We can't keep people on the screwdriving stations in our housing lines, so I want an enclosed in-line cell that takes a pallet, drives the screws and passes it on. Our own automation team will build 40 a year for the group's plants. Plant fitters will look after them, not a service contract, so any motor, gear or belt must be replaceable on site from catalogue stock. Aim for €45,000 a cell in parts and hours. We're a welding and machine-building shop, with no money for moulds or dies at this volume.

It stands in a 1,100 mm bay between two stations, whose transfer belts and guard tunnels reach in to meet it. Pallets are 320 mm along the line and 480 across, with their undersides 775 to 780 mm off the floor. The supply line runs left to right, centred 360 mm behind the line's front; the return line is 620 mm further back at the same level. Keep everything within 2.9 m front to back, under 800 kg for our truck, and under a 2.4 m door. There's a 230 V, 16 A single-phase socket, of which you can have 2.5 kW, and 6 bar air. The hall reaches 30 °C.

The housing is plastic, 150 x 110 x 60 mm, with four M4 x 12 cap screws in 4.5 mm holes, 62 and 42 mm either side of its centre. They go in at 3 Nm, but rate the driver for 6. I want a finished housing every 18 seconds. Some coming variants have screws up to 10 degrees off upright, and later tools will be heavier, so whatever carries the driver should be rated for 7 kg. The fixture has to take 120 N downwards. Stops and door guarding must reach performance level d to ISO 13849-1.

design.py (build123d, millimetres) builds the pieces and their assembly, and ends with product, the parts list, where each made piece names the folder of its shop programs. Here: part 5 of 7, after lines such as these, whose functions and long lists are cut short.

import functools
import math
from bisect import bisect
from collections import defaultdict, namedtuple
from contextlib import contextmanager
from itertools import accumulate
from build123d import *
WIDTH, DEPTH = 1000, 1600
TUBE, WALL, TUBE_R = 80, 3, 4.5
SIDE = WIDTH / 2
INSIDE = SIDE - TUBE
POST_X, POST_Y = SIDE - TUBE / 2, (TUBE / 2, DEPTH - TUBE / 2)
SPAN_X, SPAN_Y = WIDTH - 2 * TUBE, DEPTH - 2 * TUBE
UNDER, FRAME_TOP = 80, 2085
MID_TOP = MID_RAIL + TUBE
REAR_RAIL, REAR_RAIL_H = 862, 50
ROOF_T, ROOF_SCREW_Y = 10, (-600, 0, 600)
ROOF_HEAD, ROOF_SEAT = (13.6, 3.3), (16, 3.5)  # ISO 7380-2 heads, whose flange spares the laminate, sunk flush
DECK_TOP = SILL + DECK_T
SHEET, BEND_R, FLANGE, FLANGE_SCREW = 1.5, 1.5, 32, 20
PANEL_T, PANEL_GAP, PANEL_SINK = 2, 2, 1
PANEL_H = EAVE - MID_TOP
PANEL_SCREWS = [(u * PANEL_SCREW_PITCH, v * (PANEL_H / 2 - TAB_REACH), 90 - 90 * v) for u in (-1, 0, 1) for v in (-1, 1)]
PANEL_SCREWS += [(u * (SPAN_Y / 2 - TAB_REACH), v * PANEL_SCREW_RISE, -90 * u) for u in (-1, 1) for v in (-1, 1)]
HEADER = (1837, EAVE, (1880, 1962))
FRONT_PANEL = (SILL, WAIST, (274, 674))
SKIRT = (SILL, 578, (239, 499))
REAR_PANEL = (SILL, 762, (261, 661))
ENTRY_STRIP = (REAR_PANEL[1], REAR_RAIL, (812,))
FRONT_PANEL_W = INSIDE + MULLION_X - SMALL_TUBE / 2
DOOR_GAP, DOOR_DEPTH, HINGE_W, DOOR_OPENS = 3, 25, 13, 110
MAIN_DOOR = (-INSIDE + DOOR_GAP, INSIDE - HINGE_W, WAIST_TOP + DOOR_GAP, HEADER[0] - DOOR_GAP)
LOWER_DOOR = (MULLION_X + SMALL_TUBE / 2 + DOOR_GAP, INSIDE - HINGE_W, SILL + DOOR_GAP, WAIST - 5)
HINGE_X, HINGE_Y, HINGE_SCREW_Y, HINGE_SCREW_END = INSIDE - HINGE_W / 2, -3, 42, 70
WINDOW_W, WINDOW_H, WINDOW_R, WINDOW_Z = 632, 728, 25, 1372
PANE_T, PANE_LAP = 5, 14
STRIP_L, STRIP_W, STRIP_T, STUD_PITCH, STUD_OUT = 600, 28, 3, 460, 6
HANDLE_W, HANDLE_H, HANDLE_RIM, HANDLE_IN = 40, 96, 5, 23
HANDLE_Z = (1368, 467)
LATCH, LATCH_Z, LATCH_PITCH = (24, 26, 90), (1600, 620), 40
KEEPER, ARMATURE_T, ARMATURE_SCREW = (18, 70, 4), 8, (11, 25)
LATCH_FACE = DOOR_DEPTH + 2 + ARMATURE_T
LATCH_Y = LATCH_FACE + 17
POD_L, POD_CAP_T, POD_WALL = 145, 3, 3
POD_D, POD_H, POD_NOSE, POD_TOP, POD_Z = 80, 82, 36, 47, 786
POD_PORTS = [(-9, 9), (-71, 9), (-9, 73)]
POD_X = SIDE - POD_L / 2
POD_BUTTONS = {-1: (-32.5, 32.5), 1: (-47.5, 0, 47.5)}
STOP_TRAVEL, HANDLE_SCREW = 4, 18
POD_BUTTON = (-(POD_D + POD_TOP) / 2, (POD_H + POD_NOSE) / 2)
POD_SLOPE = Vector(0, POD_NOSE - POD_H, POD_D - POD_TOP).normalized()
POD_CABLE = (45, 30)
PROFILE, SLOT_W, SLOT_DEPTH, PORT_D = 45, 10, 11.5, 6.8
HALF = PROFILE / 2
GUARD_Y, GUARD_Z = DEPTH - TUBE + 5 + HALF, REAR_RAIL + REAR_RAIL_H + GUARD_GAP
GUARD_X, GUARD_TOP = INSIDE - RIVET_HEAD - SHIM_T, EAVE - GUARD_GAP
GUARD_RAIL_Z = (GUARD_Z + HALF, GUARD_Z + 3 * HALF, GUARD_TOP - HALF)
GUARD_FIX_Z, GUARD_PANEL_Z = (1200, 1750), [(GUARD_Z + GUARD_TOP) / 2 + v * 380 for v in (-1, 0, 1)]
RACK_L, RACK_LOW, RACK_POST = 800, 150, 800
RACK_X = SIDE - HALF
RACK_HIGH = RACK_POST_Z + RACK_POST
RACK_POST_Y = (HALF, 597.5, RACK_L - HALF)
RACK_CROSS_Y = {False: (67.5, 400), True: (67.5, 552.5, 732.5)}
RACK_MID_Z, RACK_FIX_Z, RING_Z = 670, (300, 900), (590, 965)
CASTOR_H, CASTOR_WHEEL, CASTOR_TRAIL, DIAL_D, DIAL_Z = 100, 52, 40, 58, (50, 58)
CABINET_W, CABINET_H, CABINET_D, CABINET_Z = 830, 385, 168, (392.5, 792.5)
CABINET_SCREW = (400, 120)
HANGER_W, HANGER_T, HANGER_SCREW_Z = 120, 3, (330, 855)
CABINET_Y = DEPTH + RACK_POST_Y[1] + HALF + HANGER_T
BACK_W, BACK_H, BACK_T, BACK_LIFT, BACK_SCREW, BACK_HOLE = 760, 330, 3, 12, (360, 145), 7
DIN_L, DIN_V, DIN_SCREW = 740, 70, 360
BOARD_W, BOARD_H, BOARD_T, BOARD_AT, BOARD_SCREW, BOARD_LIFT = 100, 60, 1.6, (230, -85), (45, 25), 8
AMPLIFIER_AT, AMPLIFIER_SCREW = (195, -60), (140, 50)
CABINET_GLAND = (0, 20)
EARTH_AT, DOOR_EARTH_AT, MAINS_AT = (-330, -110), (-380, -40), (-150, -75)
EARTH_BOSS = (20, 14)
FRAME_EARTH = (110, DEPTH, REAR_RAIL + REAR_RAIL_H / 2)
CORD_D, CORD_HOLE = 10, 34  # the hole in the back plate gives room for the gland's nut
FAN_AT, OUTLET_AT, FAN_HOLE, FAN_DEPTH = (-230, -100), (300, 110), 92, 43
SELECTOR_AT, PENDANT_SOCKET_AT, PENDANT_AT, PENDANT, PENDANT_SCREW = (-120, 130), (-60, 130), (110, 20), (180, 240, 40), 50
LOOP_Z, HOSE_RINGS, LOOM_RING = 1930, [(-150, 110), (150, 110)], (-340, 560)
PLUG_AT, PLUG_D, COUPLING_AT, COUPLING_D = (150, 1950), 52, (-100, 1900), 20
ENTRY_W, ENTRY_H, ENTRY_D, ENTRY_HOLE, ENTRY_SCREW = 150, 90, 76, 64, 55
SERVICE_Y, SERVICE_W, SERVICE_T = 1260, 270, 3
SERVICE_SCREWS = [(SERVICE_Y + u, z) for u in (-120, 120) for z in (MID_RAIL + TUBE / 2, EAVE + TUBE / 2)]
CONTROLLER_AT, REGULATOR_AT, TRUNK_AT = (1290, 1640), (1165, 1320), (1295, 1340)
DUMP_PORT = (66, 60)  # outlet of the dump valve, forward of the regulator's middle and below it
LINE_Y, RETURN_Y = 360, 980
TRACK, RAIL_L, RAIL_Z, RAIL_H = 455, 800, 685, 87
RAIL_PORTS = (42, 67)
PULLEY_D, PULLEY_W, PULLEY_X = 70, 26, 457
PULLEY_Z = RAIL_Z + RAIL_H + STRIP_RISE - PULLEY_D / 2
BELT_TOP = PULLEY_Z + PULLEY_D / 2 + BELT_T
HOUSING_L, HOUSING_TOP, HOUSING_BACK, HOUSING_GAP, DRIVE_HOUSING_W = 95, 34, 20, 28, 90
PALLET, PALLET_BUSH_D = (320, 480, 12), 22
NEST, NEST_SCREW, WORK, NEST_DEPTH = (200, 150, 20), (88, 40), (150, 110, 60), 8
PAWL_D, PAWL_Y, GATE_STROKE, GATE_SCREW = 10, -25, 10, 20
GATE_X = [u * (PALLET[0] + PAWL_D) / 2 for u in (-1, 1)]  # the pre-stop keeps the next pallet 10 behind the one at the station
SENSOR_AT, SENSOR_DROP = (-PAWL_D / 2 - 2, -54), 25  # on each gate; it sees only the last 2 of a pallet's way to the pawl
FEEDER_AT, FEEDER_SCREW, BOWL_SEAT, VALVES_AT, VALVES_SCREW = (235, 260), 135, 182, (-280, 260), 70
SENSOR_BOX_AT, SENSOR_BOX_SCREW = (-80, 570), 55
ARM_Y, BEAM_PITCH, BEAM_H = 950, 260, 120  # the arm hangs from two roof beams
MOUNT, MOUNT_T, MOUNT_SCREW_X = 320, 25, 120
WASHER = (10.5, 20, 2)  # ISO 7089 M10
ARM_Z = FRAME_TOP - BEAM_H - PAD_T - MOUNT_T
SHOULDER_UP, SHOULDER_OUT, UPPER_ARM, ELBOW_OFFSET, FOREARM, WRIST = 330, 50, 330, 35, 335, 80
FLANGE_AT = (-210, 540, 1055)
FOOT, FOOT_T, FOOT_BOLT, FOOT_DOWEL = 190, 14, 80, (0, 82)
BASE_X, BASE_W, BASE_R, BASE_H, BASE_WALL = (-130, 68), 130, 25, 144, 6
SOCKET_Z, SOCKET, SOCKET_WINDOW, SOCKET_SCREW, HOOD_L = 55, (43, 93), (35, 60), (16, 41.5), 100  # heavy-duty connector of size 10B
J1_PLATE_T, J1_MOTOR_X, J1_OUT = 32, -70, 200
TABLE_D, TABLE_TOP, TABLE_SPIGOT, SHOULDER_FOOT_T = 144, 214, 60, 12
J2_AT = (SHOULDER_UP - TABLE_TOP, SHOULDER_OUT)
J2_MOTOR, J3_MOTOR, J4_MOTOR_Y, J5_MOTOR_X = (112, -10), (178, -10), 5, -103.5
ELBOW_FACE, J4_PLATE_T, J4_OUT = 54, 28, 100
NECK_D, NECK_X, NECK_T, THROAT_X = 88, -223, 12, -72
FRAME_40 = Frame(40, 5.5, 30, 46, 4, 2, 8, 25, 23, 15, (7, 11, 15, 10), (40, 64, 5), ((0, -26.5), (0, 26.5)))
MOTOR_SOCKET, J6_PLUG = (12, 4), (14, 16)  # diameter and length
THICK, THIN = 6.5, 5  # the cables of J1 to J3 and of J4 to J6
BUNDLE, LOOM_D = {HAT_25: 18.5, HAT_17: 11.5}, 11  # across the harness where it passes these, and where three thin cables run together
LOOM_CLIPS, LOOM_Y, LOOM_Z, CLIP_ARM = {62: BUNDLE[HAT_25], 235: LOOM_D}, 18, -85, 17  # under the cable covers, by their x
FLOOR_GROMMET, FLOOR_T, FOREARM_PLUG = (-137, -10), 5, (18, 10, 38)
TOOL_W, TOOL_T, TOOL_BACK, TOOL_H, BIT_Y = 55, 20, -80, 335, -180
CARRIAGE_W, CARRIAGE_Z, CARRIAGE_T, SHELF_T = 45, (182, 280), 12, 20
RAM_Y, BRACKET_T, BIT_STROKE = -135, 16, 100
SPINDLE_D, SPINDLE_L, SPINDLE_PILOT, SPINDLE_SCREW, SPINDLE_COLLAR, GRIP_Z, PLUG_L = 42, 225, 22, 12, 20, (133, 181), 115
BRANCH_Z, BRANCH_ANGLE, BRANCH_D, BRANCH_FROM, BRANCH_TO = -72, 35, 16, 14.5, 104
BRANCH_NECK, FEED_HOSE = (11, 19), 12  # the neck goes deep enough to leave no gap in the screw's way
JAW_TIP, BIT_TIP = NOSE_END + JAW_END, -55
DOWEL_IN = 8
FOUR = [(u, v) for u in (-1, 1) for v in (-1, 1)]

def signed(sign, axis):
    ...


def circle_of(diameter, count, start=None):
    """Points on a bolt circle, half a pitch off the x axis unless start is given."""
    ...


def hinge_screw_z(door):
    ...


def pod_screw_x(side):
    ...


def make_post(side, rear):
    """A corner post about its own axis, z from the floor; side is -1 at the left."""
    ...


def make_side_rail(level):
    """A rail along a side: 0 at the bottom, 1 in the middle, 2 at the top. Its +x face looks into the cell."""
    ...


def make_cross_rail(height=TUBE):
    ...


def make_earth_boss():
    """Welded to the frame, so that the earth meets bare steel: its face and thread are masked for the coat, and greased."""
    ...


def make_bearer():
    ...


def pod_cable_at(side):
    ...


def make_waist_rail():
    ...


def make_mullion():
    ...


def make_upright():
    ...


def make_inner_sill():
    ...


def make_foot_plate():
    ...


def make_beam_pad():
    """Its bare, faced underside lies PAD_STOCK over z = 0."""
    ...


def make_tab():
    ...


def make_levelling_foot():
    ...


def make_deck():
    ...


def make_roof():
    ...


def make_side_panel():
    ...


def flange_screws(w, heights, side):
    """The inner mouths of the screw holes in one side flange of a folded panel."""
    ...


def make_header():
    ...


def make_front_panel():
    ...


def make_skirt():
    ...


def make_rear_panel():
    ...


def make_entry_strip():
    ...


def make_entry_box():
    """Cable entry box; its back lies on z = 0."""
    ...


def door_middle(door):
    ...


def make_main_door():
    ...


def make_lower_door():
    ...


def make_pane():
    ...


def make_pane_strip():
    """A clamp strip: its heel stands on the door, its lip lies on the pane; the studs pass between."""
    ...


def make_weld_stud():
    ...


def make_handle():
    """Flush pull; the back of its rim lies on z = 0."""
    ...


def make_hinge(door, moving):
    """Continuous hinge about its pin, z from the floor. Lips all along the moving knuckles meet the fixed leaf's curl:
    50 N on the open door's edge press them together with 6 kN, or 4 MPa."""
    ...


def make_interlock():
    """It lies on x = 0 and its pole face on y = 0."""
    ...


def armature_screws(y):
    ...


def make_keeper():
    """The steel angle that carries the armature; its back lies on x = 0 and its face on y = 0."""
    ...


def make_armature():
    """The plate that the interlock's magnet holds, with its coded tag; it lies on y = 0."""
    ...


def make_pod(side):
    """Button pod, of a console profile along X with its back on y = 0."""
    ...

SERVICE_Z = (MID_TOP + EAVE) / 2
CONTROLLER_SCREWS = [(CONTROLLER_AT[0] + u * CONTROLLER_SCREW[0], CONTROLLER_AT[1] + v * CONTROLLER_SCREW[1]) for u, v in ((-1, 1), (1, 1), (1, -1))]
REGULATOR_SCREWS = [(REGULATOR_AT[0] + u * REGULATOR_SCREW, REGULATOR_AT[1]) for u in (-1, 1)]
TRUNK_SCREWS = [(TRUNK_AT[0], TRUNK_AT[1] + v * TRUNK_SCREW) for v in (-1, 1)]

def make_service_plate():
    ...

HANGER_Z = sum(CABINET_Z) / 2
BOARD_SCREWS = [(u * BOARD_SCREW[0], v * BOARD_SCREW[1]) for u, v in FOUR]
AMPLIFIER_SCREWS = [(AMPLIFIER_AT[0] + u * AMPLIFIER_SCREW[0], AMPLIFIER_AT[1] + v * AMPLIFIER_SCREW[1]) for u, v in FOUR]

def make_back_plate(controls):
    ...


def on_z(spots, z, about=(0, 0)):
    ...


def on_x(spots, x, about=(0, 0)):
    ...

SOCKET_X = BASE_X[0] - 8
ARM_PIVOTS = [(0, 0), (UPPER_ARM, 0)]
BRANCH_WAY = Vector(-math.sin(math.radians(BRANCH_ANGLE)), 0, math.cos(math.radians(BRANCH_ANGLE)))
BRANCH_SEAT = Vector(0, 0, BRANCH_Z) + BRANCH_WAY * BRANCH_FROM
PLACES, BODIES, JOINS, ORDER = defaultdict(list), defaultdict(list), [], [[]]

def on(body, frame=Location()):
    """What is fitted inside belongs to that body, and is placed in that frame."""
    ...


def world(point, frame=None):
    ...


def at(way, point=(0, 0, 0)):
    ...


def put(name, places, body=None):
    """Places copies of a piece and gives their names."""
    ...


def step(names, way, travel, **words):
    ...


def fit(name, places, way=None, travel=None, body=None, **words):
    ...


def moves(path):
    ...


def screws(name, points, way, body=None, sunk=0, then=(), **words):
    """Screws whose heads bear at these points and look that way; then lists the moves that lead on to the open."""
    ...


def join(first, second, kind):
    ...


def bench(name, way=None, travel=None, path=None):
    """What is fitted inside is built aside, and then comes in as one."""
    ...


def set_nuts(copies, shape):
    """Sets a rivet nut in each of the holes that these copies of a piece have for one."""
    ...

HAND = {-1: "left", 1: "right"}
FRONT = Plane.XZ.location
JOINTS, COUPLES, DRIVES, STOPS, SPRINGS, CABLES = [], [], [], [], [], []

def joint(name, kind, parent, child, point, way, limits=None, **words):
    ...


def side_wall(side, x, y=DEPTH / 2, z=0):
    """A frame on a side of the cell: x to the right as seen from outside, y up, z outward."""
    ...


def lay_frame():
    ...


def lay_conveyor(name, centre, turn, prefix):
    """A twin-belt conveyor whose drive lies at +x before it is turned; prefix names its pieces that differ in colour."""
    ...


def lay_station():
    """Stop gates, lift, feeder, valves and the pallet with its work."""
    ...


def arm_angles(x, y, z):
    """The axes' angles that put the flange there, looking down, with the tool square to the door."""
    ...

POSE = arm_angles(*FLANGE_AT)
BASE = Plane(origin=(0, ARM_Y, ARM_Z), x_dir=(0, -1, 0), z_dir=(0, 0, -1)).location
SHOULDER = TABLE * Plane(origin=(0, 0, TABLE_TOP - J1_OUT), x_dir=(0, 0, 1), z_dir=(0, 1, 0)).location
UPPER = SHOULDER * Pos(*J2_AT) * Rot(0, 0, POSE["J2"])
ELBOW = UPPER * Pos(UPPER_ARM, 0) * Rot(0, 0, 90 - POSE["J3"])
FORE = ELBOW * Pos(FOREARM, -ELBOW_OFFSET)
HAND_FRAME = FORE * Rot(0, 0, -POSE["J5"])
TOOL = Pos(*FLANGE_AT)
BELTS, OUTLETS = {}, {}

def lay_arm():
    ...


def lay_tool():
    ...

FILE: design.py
def lay_robot():
    with on("frame", Pos(0, ARM_Y, ARM_Z)):
        with bench("mount", "-Z", 30):
            plate = fit("Mount plate", Pos())
            join(fit("Dowel 8x24", [Pos(0, v * BEAM_PITCH / 2, MOUNT_T + DOWEL_IN - 24) for v in (-1, 1)], "+Z", 20), plate, "press")
        seats = [(u * MOUNT_SCREW_X, v * BEAM_PITCH / 2, -WASHER[2]) for u, v in FOUR]
        fit("Washer M10", [Pos(*p) for p in seats], "-Z", 10)
        screws("Cap screw M10x40", seats, "-Z")
        join(fit("Dowel 8x24", [Pos(v * FOOT_DOWEL[1], FOOT_DOWEL[0], -10) for v in (-1, 1)], "-Z", 20), plate, "press")
        with bench("arm", path=[("-Z", 15), ("-Y", 1250)]):
            lay_arm()
        seats = [(u * FOOT_BOLT, v * FOOT_BOLT, -FOOT_T - WASHER[2]) for u, v in FOUR]
        fit("Washer M10", [Pos(*p) for p in seats], "-Z", 10)
        screws("Cap screw M10x40", seats, "-Z")
    with on("frame", BASE):
        fit("Harness plug", at("-X", (SOCKET_X, 0, SOCKET_Z)), "-X", 20)
    lay_tool()


def lay_folded(name, frame, w, heights, way="+Z", then=(("-Z", 80),)):
    with on("frame", frame * Pos(0, (heights[0] + heights[1]) / 2, 0)):
        fit(name, Pos(), way, 100)
        for side in (-1, 1):
            screws("Button screw M6x16", flange_screws(w, heights, side), signed(-side, "X"), then=then)


def lay_door(name, door, handle_z, latch_z):
    x, z = door_middle(door)
    body, pin = name.lower(), Pos(HINGE_X, HINGE_Y, 0)
    with bench(body, "-Y", 70):
        leaf = fit(name, Pos(x, 0, z) * FRONT, body=body)
        moving, fixed = put(name + " hinge leaf", pin, body), put(name + " hinge", pin)
        step(moving + fixed, "+X", 20)
        join(moving, leaf, "weld")  # spot welded
        with on(body, Pos(door[0] + SHEET, LATCH_FACE - ARMATURE_T, latch_z)):
            join(fit("Keeper", Pos(), "+Y", 30), leaf, "weld")
            armature = fit("Armature", Pos(), "+Y", 10)
            screws("Cap screw M4x8", armature_screws(ARMATURE_T - 4.5), "+Y", sunk=4.5)
        if door is MAIN_DOOR:
            with on(body, Pos(0, SHEET, WINDOW_Z) * at("+Y")):
                strips = [Rot(0, 0, turn) * Pos(0, (WINDOW_W if turn % 180 else WINDOW_H) / 2 + PANE_LAP + STUD_OUT, 0) for turn in (0, 90, 180, 270)]
                spots = [strip * Pos(u * STUD_PITCH / 2, 0, 0) for strip in strips for u in (-1, 1)]
                join(fit("Weld stud", spots, "+Z", 10), leaf, "weld")
                fit("Pane", Pos(), "+Z", 40)
                fit("Pane strip", strips, "+Z", 40)
                fit("Nut M5", [spot * Pos(0, 0, PANE_T + STRIP_T) for spot in spots], "+Z", 12)
        join(fit("Handle", Pos(door[0] + HANDLE_IN, 0, handle_z) * FRONT, "-Y", 20, body), leaf, "snap")
    screws("Button screw M5x12", [(INSIDE - 2, HINGE_SCREW_Y, z) for z in hinge_screw_z(door)], "-X", then=[("+Y", 55)])
    wall = door[0] - DOOR_GAP
    latch = fit("Interlock", Pos(wall, LATCH_FACE, latch_z), "+Y", 60)
    screws("Cap screw M5x35", [(wall + LATCH[0], LATCH_Y, latch_z + v * LATCH_PITCH / 2) for v in (-1, 1)], "+X", then=[("+Y", 55)])
    joint(body, "hinge", "frame", body, (HINGE_X, HINGE_Y, z), "+Z", [0, DOOR_OPENS], holds_by=latch + armature)
    STOPS.extend([{"joint": body, "at": 0, "between": latch + armature}, {"joint": body, "at": DOOR_OPENS, "between": moving + fixed}])


def lay_guarding():
    with on("frame", Plane(origin=(-INSIDE, 0, 0), x_dir=(0, 1, 0), z_dir=(1, 0, 0)).location):
        set_nuts(fit("Service plate", Pos(SERVICE_Y, SERVICE_Z), "+Z", 30), make_service_plate())
        screws("Button screw M6x16", on_z(SERVICE_SCREWS, SERVICE_T), "+Z")
        step(put("Driver controller", Pos(*CONTROLLER_AT, SERVICE_T)) + put("Controller keypad", Pos(*CONTROLLER_AT, SERVICE_T)), "+Z", 30)
        fit("Air regulator", Pos(*REGULATOR_AT, SERVICE_T), "+Z", 30)
        fit("Trunking", Pos(*TRUNK_AT, SERVICE_T), "+Z", 30)
        screws("Button screw M5x12", on_z(CONTROLLER_SCREWS + REGULATOR_SCREWS, SERVICE_T + 3) + on_z(TRUNK_SCREWS, SERVICE_T + 2), "+Z")
    lay_folded("Rear panel", Pos(0, DEPTH - TUBE, 0) * FRONT, SPAN_X, REAR_PANEL, "-Z", ())
    rear = Plane(origin=(0, DEPTH, 0), x_dir=(-1, 0, 0), z_dir=(0, 1, 0)).location
    lay_folded("Entry strip", rear, SPAN_X, ENTRY_STRIP)
    with on("frame", Pos(0, DEPTH - SHEET, ENTRY_STRIP[2][0]) * FRONT):
        fit("Entry box", Pos(), "+Z", 90)
        screws("Button screw M6x10", [(u * ENTRY_SCREW, 0, -SHEET) for u in (-1, 1)], "-Z")
    with on("frame", Pos(0, GUARD_Y, 0)):
        with bench("rear guard", "+Y", 90):
            fit("Guard stile", Pos(HALF - GUARD_X, 0, 0) * Rot(0, 0, 180))
            for z in GUARD_RAIL_Z:
                fit("Guard rail", at("+X", (PROFILE - GUARD_X, 0, z)), "+X", 10)
            fit("Guard stile", Pos(GUARD_X - HALF, 0, 0), "+X", 10)
            for side in (-1, 1):
                screws("Cap screw M8x50", [(side * (GUARD_X - SLOT_DEPTH), 0, z) for z in GUARD_RAIL_Z], signed(side, "X"))
        for side in (-1, 1):
            fit("Shim pack", [at(signed(side, "X"), (side * GUARD_X, 0, z)) for z in GUARD_FIX_Z], "+Y", 75)
            screws("Flange screw M6x50", [(side * (GUARD_X - PROFILE + SLOT_DEPTH), 0, z) for z in GUARD_FIX_Z], signed(-side, "X"), sunk=SLOT_DEPTH)
        fit("Guard panel", at("+Y", (0, HALF, GUARD_PANEL_Z[1])), "+Y", 50)
        screws("Button screw M6x30", [(u * (GUARD_X - HALF), HALF + PANEL_T, z) for u in (-1, 1) for z in GUARD_PANEL_Z], "+Y")
    lay_folded("Header", FRONT, SPAN_X, HEADER)
    lay_folded("Front panel", Pos(FRONT_PANEL_W / 2 - INSIDE, 0, 0) * FRONT, FRONT_PANEL_W, FRONT_PANEL)
    lay_door("Lower door", LOWER_DOOR, HANDLE_Z[1], LATCH_Z[1])
    lay_door("Main door", MAIN_DOOR, HANDLE_Z[0], LATCH_Z[0])
    for side in (-1, 1):
        lay_folded("Skirt", side_wall(side, SIDE), SPAN_Y, SKIRT, then=[("-Z", 25), ("+Y", 400)] * (side > 0))
        with on("frame", side_wall(side, SIDE - PANEL_SINK - PANEL_T, z=MID_TOP + PANEL_H / 2)):
            fit("Side panel", Pos(), "+Z", 20)
            screws("Dome screw M8x10", [(u, v, PANEL_T) for u, v, _ in PANEL_SCREWS], "+Z")
        with on("frame", Pos(side * POD_X, 0, POD_Z)):
            pod = fit(HAND[side].capitalize() + " pod", Pos(), "-Y", 20)
            screws("Cap screw M5x12", [(x - side * POD_X, -POD_WALL, POD_BUTTON[1]) for x in pod_screw_x(side)], "-Y")
            grommet = fit("Grommet", at("+Y", (-side * POD_CABLE[0], TUBE, POD_CABLE[1])), path=moves([("+Y", TUBE + 8), ("+Z", 100)]))
            join(grommet, ["Waist rail-1"], "press")
            for x, name in zip(POD_BUTTONS[side], ("White button", "Green button", "Red button") if side > 0 else ("White button", "Stop button")):
                place = at(POD_SLOPE, (x, *POD_BUTTON))
                button = put(name, place)
                mushroom = put("Stop mushroom", place, "stop") if name == "Stop button" else []
                step(button + mushroom, POD_SLOPE, 45)
                join(button, pod, "clamp")
                if mushroom:
                    joint("stop", "slide", "frame", "stop", (x, *POD_BUTTON), POD_SLOPE, [-STOP_TRAVEL, 0], holds_by=button + mushroom)  # by its own spring and latch
                    STOPS.extend({"joint": "stop", "at": end, "between": button + mushroom} for end in (-STOP_TRAVEL, 0))
            for end in (-1, 1):
                fit("Pod cap", at("+X", (end * POD_L / 2 - POD_CAP_T * (end > 0), 0, 0)), signed(end, "X"), 10)
                screws("Button screw M4x12", on_x(POD_PORTS[1:], end * POD_L / 2), signed(end, "X"))
    with bench("roof", "+Z", 200):
        fit("Roof", Pos(0, DEPTH / 2, FRAME_TOP))
        fit("Tee nut", [Pos(x, y, FRAME_TOP + ROOF_T) for x, y in [*HOSE_RINGS, LOOM_RING]], "+Z", 15)
        fit("Screw sensor", Pos(*HOSE_RINGS[0], FRAME_TOP), "-Z", 15)
        fit("Hose ring", [Pos(*HOSE_RINGS[1], FRAME_TOP), Pos(*LOOM_RING, FRAME_TOP) * Rot(0, 0, 90)], "-Z", 15)
    fit("Earth stud", at("+Y", FRAME_EARTH) * Pos(0, 0, EARTH_BOSS[1]), "+Y", 15)
    screws("Flanged button screw M6x20", [(u * POST_X, DEPTH / 2 + y, FRAME_TOP + ROOF_T - ROOF_SEAT[1]) for u in (-1, 1) for y in ROOF_SCREW_Y], "+Z", sunk=ROOF_SEAT[1])


# The devices on the top hat rails: name, width, height, depth
CONTROLS = [("Isolator", 54, 80, 76), ("Breakers", 108, 84, 72), ("Power supply", 63, 124, 114), ("Fuses", 30, 90, 72), ("Contactor", 45, 78, 86), ("Contactor", 45, 78, 86),
            ("Safety relay", 45, 100, 114), ("PLC", 130, 100, 76), ("Network switch", 30, 100, 88), ("Terminals", 104, 60, 48)]
POWER = [("Inverter", 68, 128, 108), ("Inverter", 68, 128, 108), ("Terminals", 104, 60, 48)]
MODULES = {name: sizes for name, *sizes in CONTROLS + POWER}


def module_places(devices):
    return [x - DIN_SCREW + 15 - w / 2 for x, (_, w, _, _) in zip(accumulate(w + 3 for _, w, _, _ in devices), devices)]


ISOLATOR_AT, HANDLE_SHAFT = (module_places(CONTROLS)[0], DIN_V), CABINET_D - BACK_LIFT - BACK_T - CONTROLS[0][3]


def cabinet_frame(controls):
    return Plane(origin=(0, CABINET_Y, CABINET_Z[controls]), x_dir=(-1, 0, 0), z_dir=(0, 1, 0)).location


def lay_cabinet(controls):
    name, devices, top = ("Drive", "Control")[controls], (POWER, CONTROLS)[controls], BACK_LIFT + BACK_T
    with on("frame", cabinet_frame(controls)):
        with bench(name.lower() + " cabinet", "+Z", CABINET_D + 20):
            cabinet = fit(name + " cabinet", Pos())
            if controls:
                join(fit("Mains gland", at("-Z", (*MAINS_AT, 0)), "-Z", 15), cabinet, "clamp")
            plate = fit(name + " back plate", Pos(0, 0, BACK_LIFT), "+Z", CABINET_D)
            set_nuts(plate, make_back_plate(bool(controls)))
            screws("Button screw M6x10", [(u * BACK_SCREW[0], v * BACK_SCREW[1], top) for u, v in FOUR], "+Z")
            fit("Earth stud", Pos(*EARTH_AT, top), "+Z", CABINET_D)
            join(fit(name + " entry plate", Pos(-CABINET_GLAND[0], -CABINET_GLAND[1], top), "+Z", CABINET_D), plate, "press")
            rail = fit("Top hat rail", Pos(0, DIN_V, top), "+Z", CABINET_D)
            screws("Button screw M5x10", [(u * DIN_SCREW, DIN_V, top + 1) for u in (-1, 1)], "+Z")
            for x, (device, *_) in list(zip(module_places(devices), devices)):
                join(fit(device, Pos(x, DIN_V, top), "+Z", CABINET_D), rail, "snap")
            if controls:
                join(fit("Cord grommet", Pos(*MAINS_AT, top), "+Z", CABINET_D), plate, "press")
                fit("Board pillar", [Pos(*p) for p in on_z(BOARD_SCREWS, top, BOARD_AT)], "+Z", 10)
                fit("Valve board", Pos(*BOARD_AT, top + BOARD_LIFT), "+Z", CABINET_D)
                screws("Cap screw M3x6", on_z(BOARD_SCREWS, top + BOARD_LIFT + BOARD_T, BOARD_AT), "+Z")
            else:
                fit("Servo amplifier", Pos(*AMPLIFIER_AT, top), "+Z", CABINET_D)
                screws("Button screw M5x12", on_z(AMPLIFIER_SCREWS, top + 3), "+Z")
            with bench(name.lower() + " cabinet door", "+Z", HANDLE_SHAFT + 5):
                door = fit(name + " cabinet door", Pos())
                fit("Earth stud", at("-Z", (*DOOR_EARTH_AT, CABINET_D - BACK_LIFT)), "-Z", 15)
                if controls:
                    fit("Isolator handle", Pos(*ISOLATOR_AT, CABINET_D), "+Z", HANDLE_SHAFT + 5)
                    screws("Button screw M4x12", [(ISOLATOR_AT[0], ISOLATOR_AT[1] + v * HANDLE_SCREW, CABINET_D - SHEET) for v in (-1, 1)], "-Z")
                else:
                    for vent, place in (("Filter fan", FAN_AT), ("Outlet filter", OUTLET_AT)):
                        join(fit(vent, Pos(*place, CABINET_D), "+Z", FAN_DEPTH + 5), door, "snap")
                    for part, place in (("Mode selector", SELECTOR_AT), ("Pendant socket", PENDANT_SOCKET_AT)):
                        join(fit(part, Pos(*place, CABINET_D), "+Z", 45), door, "clamp")
                    holder = fit("Pendant holder", Pos(*PENDANT_AT, CABINET_D), "+Z", 10)
                    screws("Button screw M5x10", [(PENDANT_AT[0] + u * PENDANT_SCREW, PENDANT_AT[1], CABINET_D - SHEET) for u in (-1, 1)], "-Z")
                    join(fit("Teach pendant", Pos(*PENDANT_AT, CABINET_D), "+Y", PENDANT[1]), holder, "rests")
        screws("Button screw M6x12", [(u * CABINET_SCREW[0], v * CABINET_SCREW[1], -HANGER_T) for u, v in FOUR], "-Z")


def lay_rack():
    with on("frame", Pos(0, DEPTH, 0)):
        with bench("rear frame", "+Y", 100):
            for side in (-1, 1):
                x = side * RACK_X
                if side > 0:
                    for top, z in ((False, RACK_LOW + HALF), (True, RACK_HIGH + HALF)):
                        fit("Rack cross rail", [at("+X", (PROFILE - SIDE, y, z)) for y in RACK_CROSS_Y[top]], "+X", 10)
                with bench(f"{HAND[side]} rack side", "+X" if side > 0 else None, 10):
                    fit(f"Rack lower {HAND[side]} rail", Pos(x, 0, RACK_LOW + HALF))
                    for name, y in zip(("Rack front post", "Rack upright", "Rack rear post"), RACK_POST_Y):
                        fit(name, Pos(x, y, 0), "+Z", 10)
                    fit("Rack middle rail", at("+Y", (x, PROFILE, RACK_MID_Z)), signed(side, "X"), 50)
                    screws("Cap screw M8x50", [(x, SLOT_DEPTH, RACK_MID_Z)], "-Y")
                    screws("Cap screw M8x50", [(x, RACK_POST_Y[1] + HALF - SLOT_DEPTH, RACK_MID_Z)], "+Y")
                    fit(f"Rack upper {HAND[side]} rail", Pos(x, 0, RACK_HIGH + HALF), "+Z", 10)
                    screws("Cap screw M8x50", [(x, y, RACK_HIGH + PROFILE - SLOT_DEPTH) for y in RACK_POST_Y], "+Z")
                    screws("Cap screw M8x50", [(x, RACK_POST_Y[1], RACK_LOW + SLOT_DEPTH)], "-Z")
                    for y in RACK_POST_Y[::2]:
                        fit("Castor block", Pos(x, y, CASTOR_H), "-Z", 10)
                        place = Pos(x, y, 0) * Rot(0, 0, 90 - 50 * side)
                        step(put("Castor", place) + put("Castor wheel", place) + put("Castor dial", place), "-Z", 120)
            for side in (-1, 1):
                screws("Cap screw M8x50", [(side * (SIDE - SLOT_DEPTH), y, z) for top, z in ((False, RACK_LOW + HALF), (True, RACK_HIGH + HALF)) for y in RACK_CROSS_Y[top]], signed(side, "X"))
            back = RACK_POST_Y[1] + HALF
            fit("Cabinet hanger", [at("+Y", (side * (SIDE - HANGER_W / 2), back, HANGER_Z)) * Rot(0, 0, 90 - 90 * side) for side in (-1, 1)], "+Y", 30)
            screws("Button screw M6x30", [(side * RACK_X, back + HANGER_T, z) for side in (-1, 1) for z in HANGER_SCREW_Z], "+Y")
            fit("Cable ring", [at("-Y", (RACK_X, RACK_L - PROFILE, z)) for z in RING_Z], "-Y", 30)
            for controls in (0, 1):
                lay_cabinet(controls)
        screws("Flange screw M6x50", [(side * RACK_X, PROFILE - SLOT_DEPTH, z) for side in (-1, 1) for z in RACK_FIX_Z], "+Y", sunk=SLOT_DEPTH + 2)


def lay_out():
    lay_frame()
    lay_conveyor("line", LINE_Y, 180, "")
    lay_conveyor("return", RETURN_Y, 0, "return")
    lay_station()
    lay_robot()
    lay_guarding()
    lay_rack()
    fit("Mains plug", Pos(*PLUG_AT, PLUG_D / 2), "+Z", 30)
    fit("Air coupling", Pos(*COUPLING_AT, COUPLING_D / 2), "+Z", 30)


# ================================================================ cables and hoses
POWER_CORD, SIGNAL, AIR, EARTH = "#2c2c2c rubber", "#6c6c6c rubber", "clear", "#6aa82c plastic"
ENTRY_Z, WALL_Y = ENTRY_STRIP[2][0], DEPTH - TUBE - 14
# Places of the cables, side by side in the round holes of the cabinets and of the entry box
ENTRY_SLOTS = [(0, 0), *circle_of(27, 6, 0), *circle_of(47, 12)]


def via(*points, body="frame", frame=Location()):
    return [(body, Vector(world(p, frame))) for p in points]


def cable(d, finish, *runs, bend=4):
    """A cable along straights between points, with bends of that many diameters at the corners."""
    bodies, points = zip(*(spot for run in runs for spot in run))
    legs = [b - a for a, b in zip(points, points[1:])]
    through = [(bodies[0], points[0], legs[0])]
    for k, (before, after) in enumerate(zip(legs, legs[1:])):
        cut = min(bend * d * math.tan(math.radians(before.get_angle(after)) / 2), before.length * (0.48 if k else 0.95), after.length * (0.48 if k < len(legs) - 2 else 0.95))
        through += [(bodies[k + 1], points[k + 1] + leg.normalized() * way * cut, leg) for leg, way in ((before, -1), (after, 1))[:1 + (cut > 0.2)]]
    through.append((bodies[-1], points[-1], legs[-1]))
    CABLES.append({"d": d, "finish": finish, "through": [[body, [round(v, 2) for v in point], [round(v, 3) for v in leg.normalized()]] for body, point, leg in through]})


def terminal(controls, index, edge, shift=0, loop=False):
    """From a device's upper (1) or lower (-1) terminals out to the wiring lane on that side; loop turns it back toward the door."""
    devices = (POWER, CONTROLS)[controls]
    (_, _, h, depth), x = devices[index], module_places(devices)[index] + shift
    z = BACK_LIFT + BACK_T + min(depth - 26, 42)
    lane = DIN_V + (100 if edge > 0 else -175 if abs(x) < 130 else -115)
    return via((x, DIN_V + edge * h / 2, z), (x, lane, z), *[(x, lane, 120)] * loop, frame=cabinet_frame(controls))


def gland(controls, slot):
    """Out through a cabinet's back."""
    u, v = ENTRY_SLOTS[slot]
    return via((-u, v - CABINET_GLAND[1], 115), (-u, v - CABINET_GLAND[1], -70), frame=cabinet_frame(controls))


def gripped(controls):
    """The cables that pass a cabinet's entry plate, as (x, y, diameter) on the plate."""
    place, holes = (cabinet_frame(controls) * Pos(-CABINET_GLAND[0], -CABINET_GLAND[1])).inverse(), []
    for run in CABLES:
        points = [(place * Pos(*point)).position for _, point, _ in run["through"]]
        holes += [(round(a.X, 2), round(a.Y, 2), run["d"]) for a, b in zip(points, points[1:]) if a.Z * b.Z < 0 and max(math.hypot(p.X, p.Y) for p in (a, b)) < ENTRY_HOLE / 2]
    return tuple(holes)


def entry(controls, slot, lane):
    """From a cabinet through the entry box to the rear wall, at x = lane."""
    u, v = ENTRY_SLOTS[slot]
    y, z = DEPTH - 46 - u / 2, ENTRY_Z + v
    return gland(controls, slot) + via((u, DEPTH + 90, z), (u, y, z), (-95, y, z), (lane, WALL_Y, z))


def on_deck(d, *spots):
    return via(*on_z(spots, DECK_TOP + d / 2))

def lay_cabinet_wires():
    isolator, breakers, supply, fuses, contactor, second, relay, plc, switch, terminals = range(len(CONTROLS))
    control, drive = functools.partial(terminal, 1), functools.partial(terminal, 0)
    on_board = lambda *points: via(*((BOARD_AT[0] + x, BOARD_AT[1] + y, BACK_LIFT + BACK_T + BOARD_LIFT + BOARD_T + z) for x, y, z in points), frame=cabinet_frame(1))
    on_amplifier = lambda *points: via(*((AMPLIFIER_AT[0] + x, AMPLIFIER_AT[1] + y, z) for x, y, z in points), frame=cabinet_frame(0))
    side, top = 12 - AMPLIFIER_SCREW[0], AMPLIFIER_SCREW[1] + 10
    mains = via((ISOLATOR_AT[0], MAINS_AT[1], 57), (MAINS_AT[0] - 80, MAINS_AT[1], 100), (*MAINS_AT, 100), (*MAINS_AT, -110), frame=cabinet_frame(1))
    cable(CORD_D, POWER_CORD, control(isolator, -1)[:1], mains, via((PLUG_AT[0], CABINET_Y - 110, PLUG_D / 2), (*PLUG_AT, PLUG_D / 2)))
    for d, finish, first, last in ((7, POWER_CORD, (isolator, 0), (breakers, -20)), (6, POWER_CORD, (breakers, 0), (supply, -20)), (7, POWER_CORD, (breakers, 20), (contactor, -10)),
                                   (7, POWER_CORD, (contactor, 12), (second, 10)), (6, SIGNAL, (supply, 0), (fuses, -10)), (4, SIGNAL, (fuses, -3), (relay, 0)), (4, SIGNAL, (fuses, 2), (plc, -40)),
                                   (4, SIGNAL, (fuses, 7), (switch, 0)), (6, SIGNAL, (fuses, 12), (terminals, -45)), (6, SIGNAL, (relay, 15), (terminals, -15)), (6, SIGNAL, (plc, 40), (terminals, -30))):
        cable(d, finish, control(first[0], 1, first[1]), control(last[0], 1, last[1])[::-1])
    for first, last in (((relay, -6), (contactor, 0)), ((relay, 0), (second, -12)), ((relay, 6), (plc, -45)), ((plc, 25), (switch, -6))):
        cable(4, SIGNAL, control(first[0], -1, first[1]), control(last[0], -1, last[1])[::-1])
    cable(4, SIGNAL, control(terminals, -1, -37)[:1], on_board((-20, 70, 20), (-75, 50, 15), (-75, 0, 5), (-42, 0, 1)))
    cable(5, SIGNAL, control(terminals, -1, -25)[:1], on_board((30, 85, 15), (12, 55, 10), (12, 22, 1)))
    cable(8, POWER_CORD, control(second, -1, 10, True), gland(1, 1), gland(0, 4)[::-1], drive(2, -1, 30)[::-1])
    cable(6, SIGNAL, control(switch, -1, 6), gland(1, 2), gland(0, 5)[::-1], on_amplifier((side, 10, 95)))
    cable(8, SIGNAL, control(terminals, -1, 30), gland(1, 0), gland(0, 6)[::-1], drive(2, -1, 0, True)[::-1])
    for inverter in (0, 1):
        cable(6, POWER_CORD, drive(2, 1, -40 + 15 * inverter), drive(inverter, 1)[::-1])
        cable(4, SIGNAL, drive(2, -1, -35 + 10 * inverter), drive(inverter, -1, 22)[::-1])
    cable(4, SIGNAL, drive(2, 1, 20), on_amplifier((side + 70, 230, 70), (side + 70, top, 70)))
    for core in (0, 4):
        cable(2, SIGNAL, drive(2, -1, core - 17), via((FAN_AT[0] + 90, FAN_AT[1], 133 + core), (FAN_AT[0] + FAN_HOLE / 2, FAN_AT[1], 133 + core), frame=cabinet_frame(0)))
    cable(7, POWER_CORD, drive(2, 1, 40), on_amplifier((side + 40, 230, 50), (side + 40, top, 50)))
    on_door = functools.partial(via, frame=cabinet_frame(0) * Pos(0, 0, CABINET_D))
    cable(5, SIGNAL, drive(2, 1, 5)[:1], on_door((module_places(POWER)[2] + 5, 175, -110), (SELECTOR_AT[0], 165, -70), (*SELECTOR_AT, -70), (*SELECTOR_AT, -36)))
    cable(7, SIGNAL, on_amplifier((side + 10, top, 100), (side + 10, PENDANT_SOCKET_AT[1] - AMPLIFIER_AT[1], 100)), on_door((*PENDANT_SOCKET_AT, -57), (*PENDANT_SOCKET_AT, -14)))
    x, y = PENDANT_AT[0] - PENDANT_SCREW, PENDANT_AT[1] - PENDANT[1] / 2
    cable(7, SIGNAL, on_door((*PENDANT_SOCKET_AT, 50), (*PENDANT_SOCKET_AT, 85), (PENDANT_SOCKET_AT[0], y - 160, 85), (x, y - 160, 28), (x, y, 28)))
    for controls, block_at in ((0, 2), (1, terminals)):
        lug = via((EARTH_AT[0], EARTH_AT[1] + 70, 70), (EARTH_AT[0], EARTH_AT[1] + 12, BACK_LIFT + BACK_T + 1.5), frame=cabinet_frame(controls))
        cable(4, EARTH, terminal(controls, block_at, -1, -49), lug)
        x, y = DOOR_EARTH_AT
        cable(4, EARTH, via((x, y - 12, CABINET_D - BACK_LIFT - 1.5), (x, y - 70, 125), (x, y - 20, 75), frame=cabinet_frame(controls)), lug[1:])
    cable(4, EARTH, control(terminals, -1, 48), gland(1, 13), via((0, 65, 70), (0, 12, 1.5), frame=at("+Y", FRAME_EARTH) * Pos(0, 0, EARTH_BOSS[1])))

    # To the cell
    wall_x, deck = SERVICE_T - INSIDE, DECK_TOP
    cable(16, POWER_CORD, on_amplifier((side, 40, 85)), entry(0, 0, -260), via((-260, WALL_Y, ARM_Z - SOCKET_Z), (0, 1330, ARM_Z - SOCKET_Z)), via((SOCKET_X - HOOD_L, 0, SOCKET_Z), frame=BASE))
    for d, finish, source, slot, lane, y in ((8, POWER_CORD, control(breakers, -1, 30), 3, -340, 1380), (6, SIGNAL, control(switch, -1, 0), 4, -355, 1355), (5, SIGNAL, control(relay, -1, -12), 15, -347, 1330)):
        cable(d, finish, source, entry(1, slot, lane), via((lane, WALL_Y, 1400), (lane, y, 1430), (lane, y, CONTROLLER_AT[1] - 135)))
    cable(4, SIGNAL, control(relay, -1, -3), entry(1, 7, -370), via((-370, WALL_Y, 1130), *[(-362, REGULATOR_AT[0] - DUMP_PORT[0], z) for z in (1130, REGULATOR_AT[1] - DUMP_PORT[1])]))
    (w, _, length), x = LATCH, LOWER_DOOR[0] - DOOR_GAP + LATCH[0] / 2
    cable(6, SIGNAL, control(relay, -1, 3), entry(1, 8, -385), via((-385, WALL_Y, 1940), (-395, LATCH_Y, 1940), (w / 2 - INSIDE, LATCH_Y, 1800), (w / 2 - INSIDE, LATCH_Y, LATCH_Z[0] + length / 2)))
    cable(6, SIGNAL, control(relay, -1, 14), entry(1, 16, -166), on_deck(6, (-166, WALL_Y), (-166, 160), (x, 110)), via((x, LATCH_Y, deck + 60), (x, LATCH_Y, LATCH_Z[1] - length / 2)))
    ring = HOSE_RINGS[0]
    cable(4, SIGNAL, control(plc, -1, 45), entry(1, 17, -392), via((-392, WALL_Y, 1950), (-392, ring[1] + 120, 1950), (ring[0], ring[1] + 120, LOOP_Z), (ring[0], ring[1] + 28, LOOP_Z)))
    for inverter, (slot, lane, turn, centre) in enumerate(((1, -250, -1, LINE_Y), (2, -238, 1, RETURN_Y))):
        x, y = turn * (PULLEY_X - 124), centre + turn * (TRACK / 2 - DRIVE_HOUSING_W / 2 - 62)
        run = on_deck(8, (lane, WALL_Y), (lane, y + 130), (x - turn * 50, y + 130)) if turn > 0 else on_deck(8, (lane, WALL_Y), (lane, y + 130))
        cable(8, POWER_CORD, drive(inverter, -1), entry(0, slot, lane), run, via((x - turn * 60, y, PULLEY_Z - 170), (x, y, PULLEY_Z - 170)))
    cable(7, POWER_CORD, control(second, -1, 0, True), entry(1, 5, -226), on_deck(7, (-226, WALL_Y), (-226, 620), (FEEDER_AT[0], 620)), via((FEEDER_AT[0], FEEDER_AT[1] + 170, deck + 70), (FEEDER_AT[0], FEEDER_AT[1] + 104, deck + 70)))
    cable(7, SIGNAL, on_board((12, -22, 1), (12, -55, 20), (-150, -55, 50)), entry(1, 6, -274), on_deck(7, (-274, WALL_Y), (-274, VALVES_AT[1] + 90)), via((-274, VALVES_AT[1] + 35, deck + 18)))
    x, y = SENSOR_BOX_AT
    cable(7, SIGNAL, control(plc, -1, -30), entry(1, 9, -214), on_deck(7, (-214, WALL_Y), (-214, y + 110), (x, y + 110)), via((x, y + 50, deck + 16), (x, y + 15, deck + 16)))
    sensors = [[(gate + SENSOR_AT[0], LINE_Y + TRACK / 2 - HALF + SENSOR_AT[1], z) for z in (560, BELT_TOP - SENSOR_DROP - 30)] for gate in GATE_X]
    reeds, feeder = [(0, LINE_Y + reach, RAIL_Z - 30) for reach in (70, 33)], [(FEEDER_AT[0] - 30, FEEDER_AT[1] + reach, deck + 90) for reach in (260, 100)]
    for port, ends in enumerate((sensors[0], [(-40, LINE_Y + 70, 560), *reeds], sensors[1], feeder)):
        cable(4, SIGNAL, via((x + 20 * port - 30, y, deck + 40), (x + 20 * port - 30, y, deck + 90), *ends))
    for hand, slot, lane, source in ((-1, 10, -190, control(relay, -1, 8, True)), (1, 11, -178, control(plc, -1, -10))):
        x, z = pod_cable_at(hand)
        backs = [Vector(hand * POD_X + u, POD_BUTTON[0], POD_Z + POD_BUTTON[1]) - POD_SLOPE * 36 for u in POD_BUTTONS[hand][::hand]]
        cable(6, SIGNAL, source, entry(1, slot, lane), on_deck(6, (lane, WALL_Y), (lane, 100), (hand * 340, 100)), via((hand * 340, 97, 660), (x, 105, 740), (x, 105, z), (x, -12, z), backs[0]))
        for first, last in zip(backs, backs[1:]):
            for core in (Vector(0, 0, 0), Vector(0, POD_SLOPE.Z, -POD_SLOPE.Y) * 5):
                cable(3, SIGNAL, via(*(p + core for p in (first, first - POD_SLOPE * 14, last - POD_SLOPE * 14, last))))
    cable(4, SIGNAL, control(plc, -1, 10), entry(1, 12, -325), via((-325, WALL_Y, LOOP_Z), *slack(-325)), hanging(10, 0, (0, RAM_Y + 6, RAM_TOP)), bend=15)
    cable(8, AIR, via((*COUPLING_AT, COUPLING_D / 2), (COUPLING_AT[0], COUPLING_AT[1] + 50, COUPLING_D / 2), (COUPLING_AT[0], COUPLING_AT[1] + 50, 600)), entry(1, 14, -400)[2:],
          via((-400, WALL_Y, 1100), (-375, 1240, 1100), (wall_x + 26, 1240, REGULATOR_AT[1] + 8), (wall_x + 26, REGULATOR_AT[0] + 21, REGULATOR_AT[1] + 8)))


RAM_TOP = TOOL_H + BRACKET_T + BIT_STROKE + 32


def slack(x):
    """A bight that hangs behind the ring, and pays out 300."""
    return (x, LOOM_RING[1] + 570, LOOP_Z), (x, LOOM_RING[1] + 360, LOOP_Z - 400)


def hanging(u, v, *ends, body="tool"):
    """Through the ring under the roof, u and v off its middle, and in a loop down to the tool; the work draws 160 more through the ring."""
    x, y = LOOM_RING
    return via((x + u, y + 150, LOOP_Z + v), (x + u, y - 110, LOOP_Z + v)) + via((*ends[0][:2], LOOP_Z - 40 - FLANGE_AT[2]), *ends, body=body, frame=TOOL)


def lay_hoses():
    port = lambda k, v, z: via((VALVES_AT[0] + 22 * k, VALVES_AT[1] + 20 * v, DECK_TOP + 62), (VALVES_AT[0] + 22 * k, VALVES_AT[1] + 20 * v, z))
    x, y = SERVICE_T + 26 - INSIDE, REGULATOR_AT[0] - DUMP_PORT[0]
    cable(8, AIR, via((x, y, REGULATOR_AT[1] - DUMP_PORT[1]), (x, y, 1130), (-400, 1400, 1060), (-400, 1400, 600)), on_deck(8, (-330, 1400), (-330, VALVES_AT[1] + 110)),
          via((-320, VALVES_AT[1] + 35, DECK_TOP + 18)))
    for v, z in ((-1, RAIL_Z - 8), (1, RAIL_Z - 52)):
        cable(6, AIR, port(0, v, 400), via((-110, LINE_Y - 20, z - 60), (-110, LINE_Y - 20, z), (-33, LINE_Y - 20, z)))
    for valve, gate in zip((-1, 1), GATE_X):
        y, z = LINE_Y + TRACK / 2 - HALF + PAWL_Y, 555 - 5 * valve
        cable(4, AIR, port(valve, 1, 420), via((-230, y, z), (gate, y, z), (gate, y, RAIL_Z + RAIL_PORTS[0] - 20)))
    for v, ends in ((1, [(0, RAM_Y - 5, RAM_TOP)]), (-1, [(0, RAM_Y + reach, TOOL_H + BRACKET_T + 7) for reach in (26, 10)])):
        x = -300 + 6 * v
        cable(4, AIR, port(-2, v, 480), via((x, 670, 560), (x, 670, 900), (x - 100, 670, 1100), (x - 100, 1070, 1400), (x - 100, 760, LOOP_Z - 120)), hanging(4 * v, -12, *ends), bend=15)
    chute = Pos(*FEEDER_AT, DECK_TOP) * Rot(0, 0, 30)
    cable(6, AIR, port(2, -1, 420), via((-260, 0, 240), (-205, 0, 240), frame=chute))
    mouth = BRANCH_SEAT + Vector(0, BIT_Y, 0) + BRANCH_WAY * (BRANCH_TO - BRANCH_FROM)
    cable(FEED_HOSE, AIR, via((-190, 0, 265), (-190, 0, 340), frame=chute), via((360, 95, 640), (360, 95, 1000), (360, HOSE_RINGS[0][1], LOOP_Z), (-340, HOSE_RINGS[0][1], LOOP_Z)),
          via((-130, BIT_Y, 500), mouth + BRANCH_WAY * 120, mouth, body="tool", frame=TOOL), bend=13)
    cable(8, POWER_CORD, via((-360, CONTROLLER_AT[0], CONTROLLER_AT[1] + 135), (-360, CONTROLLER_AT[0], LOOP_Z), *slack(-350)), hanging(-6, 0, (0, BIT_Y, CARRIAGE_Z[1] + SPINDLE_L + PLUG_L), body="bit slide"), bend=14)


# How a cable leaves a joint's axis for its coil: degrees round, and shares of the way out and along
LEAD_OUT = [(0, 0, 0), (8, 0.16, 0.3), (30, 0.43, 0.57), (54, 0.69, 0.8), (80, 0.9, 0.95), (105, 1, 1)]


def coil(end, turns, radii, heights, about=(0, 0)):
    """Corners from beside a joint's axis out into a loose coil, which ends at that angle; turns are negative for clockwise.
    radii and heights: at the axis, at the coil's start and at its end."""
    hand, lead, count = math.copysign(1, turns), LEAD_OUT[-1][0], round(12 * abs(turns))
    between = lambda sizes, k, share: sizes[k] + share * (sizes[k + 1] - sizes[k])
    rows = [(end - 360 * turns + hand * (a - lead), between(radii, 0, out), between(heights, 0, along)) for a, out, along in LEAD_OUT]
    rows += [(end - 360 * turns * (1 - k / count), between(radii, 1, k / count), between(heights, 1, k / count)) for k in range(1, count + 1)]
    return [Vector(about[0] + r * math.cos(math.radians(a)), about[1] + r * math.sin(math.radians(a)), z) for a, r, z in rows]


def lay_harness():
    """A cable of power, brake and encoder cores from the base's socket to each motor's plug. At each joint the cables lie in a loose coil between two grips,
    and wind and unwind as a clock spring does: J1 in the base, J2 in the shoulder, J3 and J5 under the cable covers, J4 in the forearm's neck."""
    base, shoulder, upper, elbow, forearm, wrist = (functools.partial(via, body=body, frame=frame) for body, frame in
                                                    (("frame", BASE), ("shoulder", SHOULDER), ("upper arm", UPPER), ("elbow", ELBOW), ("forearm", FORE), ("wrist", HAND_FRAME)))
    seen = lambda point, frame, other: (other.inverse() * frame * Pos(point)).position
    plug = lambda axis, body, reach: via((reach, 0, 0), (0, 0, 0), body=body, frame=OUTLETS[axis])
    lay = lambda d, *runs: cable(d, POWER_CORD, *runs, bend=6)
    inside, (first_clip, second_clip), (x, y), (_, rear, front) = SOCKET_X + 14, LOOM_CLIPS, FLOOR_GROMMET, FOREARM_PLUG
    lay(THICK, base((inside, 0, SOCKET_Z - 26), (inside + 7, 0, SOCKET_Z - 26)), plug("J1", "frame", 7))
    for k, axis in enumerate(("J2", "J3", "J4", "J5", "J6")):
        turns = 1.4 + k / 5
        j1 = coil(90, turns, (6, 35, 34), (BASE_H + 8, BASE_H - 34, BASE_H - 34 - 35 * turns))
        z = j1[-1].Z
        run = base((inside, 8, z), (inside + 12, 8, z), (J1_MOTOR_X - 22, 42, z), (J1_MOTOR_X + 20, 42, z), *j1[::-1])
        turns = 0.4 + k / 5
        j2 = coil(-90, -turns, (6, 35, 35), (-48, -10, 32 * turns - 10), J2_AT)
        run += shoulder(seen((j1[0].X, j1[0].Y, TABLE_TOP + 14), BASE, SHOULDER), (J2_AT[0] - 40, J2_AT[1] - 35, j2[-1].Z), *j2[::-1])
        u, v, _ = seen(j2[0], SHOULDER, UPPER)
        run += upper((u, v, LOOM_Z + u + 13), (u + 13, v + 5, LOOM_Z + u), (first_clip - 16, LOOM_Y + v, LOOM_Z + u), (first_clip + 12, LOOM_Y + v, LOOM_Z + u))
        if axis == "J2":
            lay(THICK, run, plug(axis, "upper arm", 8))
        elif axis == "J3":
            lay(THICK, run, upper((J2_MOTOR[0], LOOM_Y + v + 8, LOOM_Z + u)), plug(axis, "upper arm", 22))
        else:
            (u, v), z = circle_of(LOOM_D - THIN, 3, -20)[k - 2], LOOM_Z + 3 - THIN * (k - 2)
            j3 = coil(120, 1.25 + (k - 2) / 3, (6, 26, 47), (z + 26, z, z), ARM_PIVOTS[1])
            run += upper(*((second_clip + reach, LOOM_Y + v, LOOM_Z + u) for reach in (-20, 14)), (UPPER_ARM - 52, LOOM_Y + 6, z), *j3[::-1])
            u, v, _ = seen(j3[0], UPPER, ELBOW)
            if axis == "J4":
                lay(THIN, run, elbow((u, v, -34), (-14, -28, -16)), plug(axis, "elbow", 26))
                continue
            z = 3 if axis == "J5" else -3
            lay(THIN, run, elbow((u, v, -40), (rear - 23, -ELBOW_OFFSET, z), (rear, -ELBOW_OFFSET, z)))
            turns = 2 + (k - 3) / 2
            j4 = coil(200, turns, (3, 28, 27), (NECK_X + 6, NECK_X + 37, NECK_X + 37 + 19 * turns))
            run = elbow((front, -ELBOW_OFFSET, z), (J4_OUT - 20, -ELBOW_OFFSET, z)) + via(*j4, body="forearm", frame=FORE * at("+X")) + forearm((x, y + z, -22))
            if axis == "J5":
                lay(THIN, run, plug(axis, "forearm", 24))
            else:
                j5 = coil(-135, -1.25, (0, 28, 35), (-41, -65, -54))
                lay(THIN, run, forearm((x, y + z, -57), (J5_MOTOR_X, -22, -57), (-45, -8, -55), *j5[:0:-1]), wrist(j5[0], (0, 0, 3 - FRAME_40.size / 2 - J6_PLUG[1])))


def lay_cables():
    lay_cabinet_wires()
    lay_hoses()
    lay_harness()


def made(folder, material, finish, **words):
    return {"folder": folder, "material": material, "finish": finish, **words}


def bought(name, finish, grams, material, shape, **words):
    """A bought unit, with the threads that its model has."""
    threads = [{"male": f["kind"] == "stud", "d": f["d"], "pitch": f["pitch"], "from": list(p), "to": list(Vector(p) - Vector(f["way"]) * f["depth"])}
               for f in shape.features if f["kind"] in ("tap", "stud") for p in f["points"]]
    return {"bought": name, "finish": finish, "grams": grams, "material": material, **({"threads": threads} if threads else {}), **words}


def over(x, y, height):
    """The moves of the six axes that bring the nose that high over a point of the work."""
    work_top = BELT_TOP + PALLET[2] + NEST[2] - NEST_DEPTH + WORK[2]
    angles = arm_angles(x, LINE_Y + NEST_SCREW[1] + y - BIT_Y, work_top + height - JAW_TIP)
    return {axis: round(angle - POSE[axis], 2) for axis, angle in angles.items()}


if __name__ == "__main__":
    lay_out()
    lay_cables()
    assembly = Compound(children=[
        *[place * make_post(-1, False) for place in PLACES["Front left post"]],  # Front left post
        *[place * make_post(-1, True) for place in PLACES["Rear left post"]],  # Rear left post
        *[place * make_post(1, False) for place in PLACES["Front right post"]],  # Front right post
        *[place * make_post(1, True) for place in PLACES["Rear right post"]],  # Rear right post
        *[place * make_side_rail(0) for place in PLACES["Bottom side rail"]],  # Bottom side rail
        *[place * make_side_rail(1) for place in PLACES["Middle side rail"]],  # Middle side rail
        *[place * make_side_rail(2) for place in PLACES["Top side rail"]],  # Top side rail
        *[place * make_cross_rail() for place in PLACES["Cross rail"]],  # Cross rail
        *[place * make_cross_rail(REAR_RAIL_H) for place in PLACES["Rear rail"]],  # Rear rail
        *[place * make_cross_rail(BEAM_H) for place in PLACES["Roof beam"]],  # Roof beam
        *[place * make_bearer() for place in PLACES["Bearer"]],  # Bearer
        *[place * make_waist_rail() for place in PLACES["Waist rail"]],  # Waist rail
        *[place * make_mullion() for place in PLACES["Mullion"]],  # Mullion
        *[place * make_upright() for place in PLACES["Upright"]],  # Upright
        *[place * make_inner_sill() for place in PLACES["Inner sill"]],  # Inner sill
        *[place * make_foot_plate() for place in PLACES["Foot plate"]],  # Foot plate
        *[place * make_beam_pad() for place in PLACES["Beam pad"]],  # Beam pad
        *[place * make_tab() for place in PLACES["Tab"]],  # Tab
        *[place * make_earth_boss() for place in PLACES["Earth boss"]],  # Earth boss
        *[place * make_levelling_foot() for place in PLACES["Levelling foot"]],  # Levelling foot
        *[place * make_deck() for place in PLACES["Deck"]],  # Deck
        *[place * make_roof() for place in PLACES["Roof"]],  # Roof
        *[place * make_side_panel() for place in PLACES["Side panel"]],  # Side panel
        *[place * make_header() for place in PLACES["Header"]],  # Header
        *[place * make_front_panel() for place in PLACES["Front panel"]],  # Front panel
        *[place * make_skirt() for place in PLACES["Skirt"]],  # Skirt
        *[place * make_rear_panel() for place in PLACES["Rear panel"]],  # Rear panel
        *[place * make_entry_strip() for place in PLACES["Entry strip"]],  # Entry strip
        *[place * make_main_door() for place in PLACES["Main door"]],  # Main door
        *[place * make_lower_door() for place in PLACES["Lower door"]],  # Lower door
        *[place * make_entry_box() for place in PLACES["Entry box"]],  # Entry box
        *[place * make_pane() for place in PLACES["Pane"]],  # Pane
        *[place * make_pane_strip() for place in PLACES["Pane strip"]],  # Pane strip
        *[place * make_weld_stud() for place in PLACES["Weld stud"]],  # Weld stud
        *[place * make_handle() for place in PLACES["Handle"]],  # Handle
        *[place * make_hinge(MAIN_DOOR, False) for place in PLACES["Main door hinge"]],  # Main door hinge
        *[place * make_hinge(MAIN_DOOR, True) for place in PLACES["Main door hinge leaf"]],  # Main door hinge leaf
        *[place * make_hinge(LOWER_DOOR, False) for place in PLACES["Lower door hinge"]],  # Lower door hinge
        *[place * make_hinge(LOWER_DOOR, True) for place in PLACES["Lower door hinge leaf"]],  # Lower door hinge leaf
        *[place * make_interlock() for place in PLACES["Interlock"]],  # Interlock
        *[place * make_keeper() for place in PLACES["Keeper"]],  # Keeper
        *[place * make_armature() for place in PLACES["Armature"]],  # Armature
        *[place * make_pod(-1) for place in PLACES["Left pod"]],  # Left pod
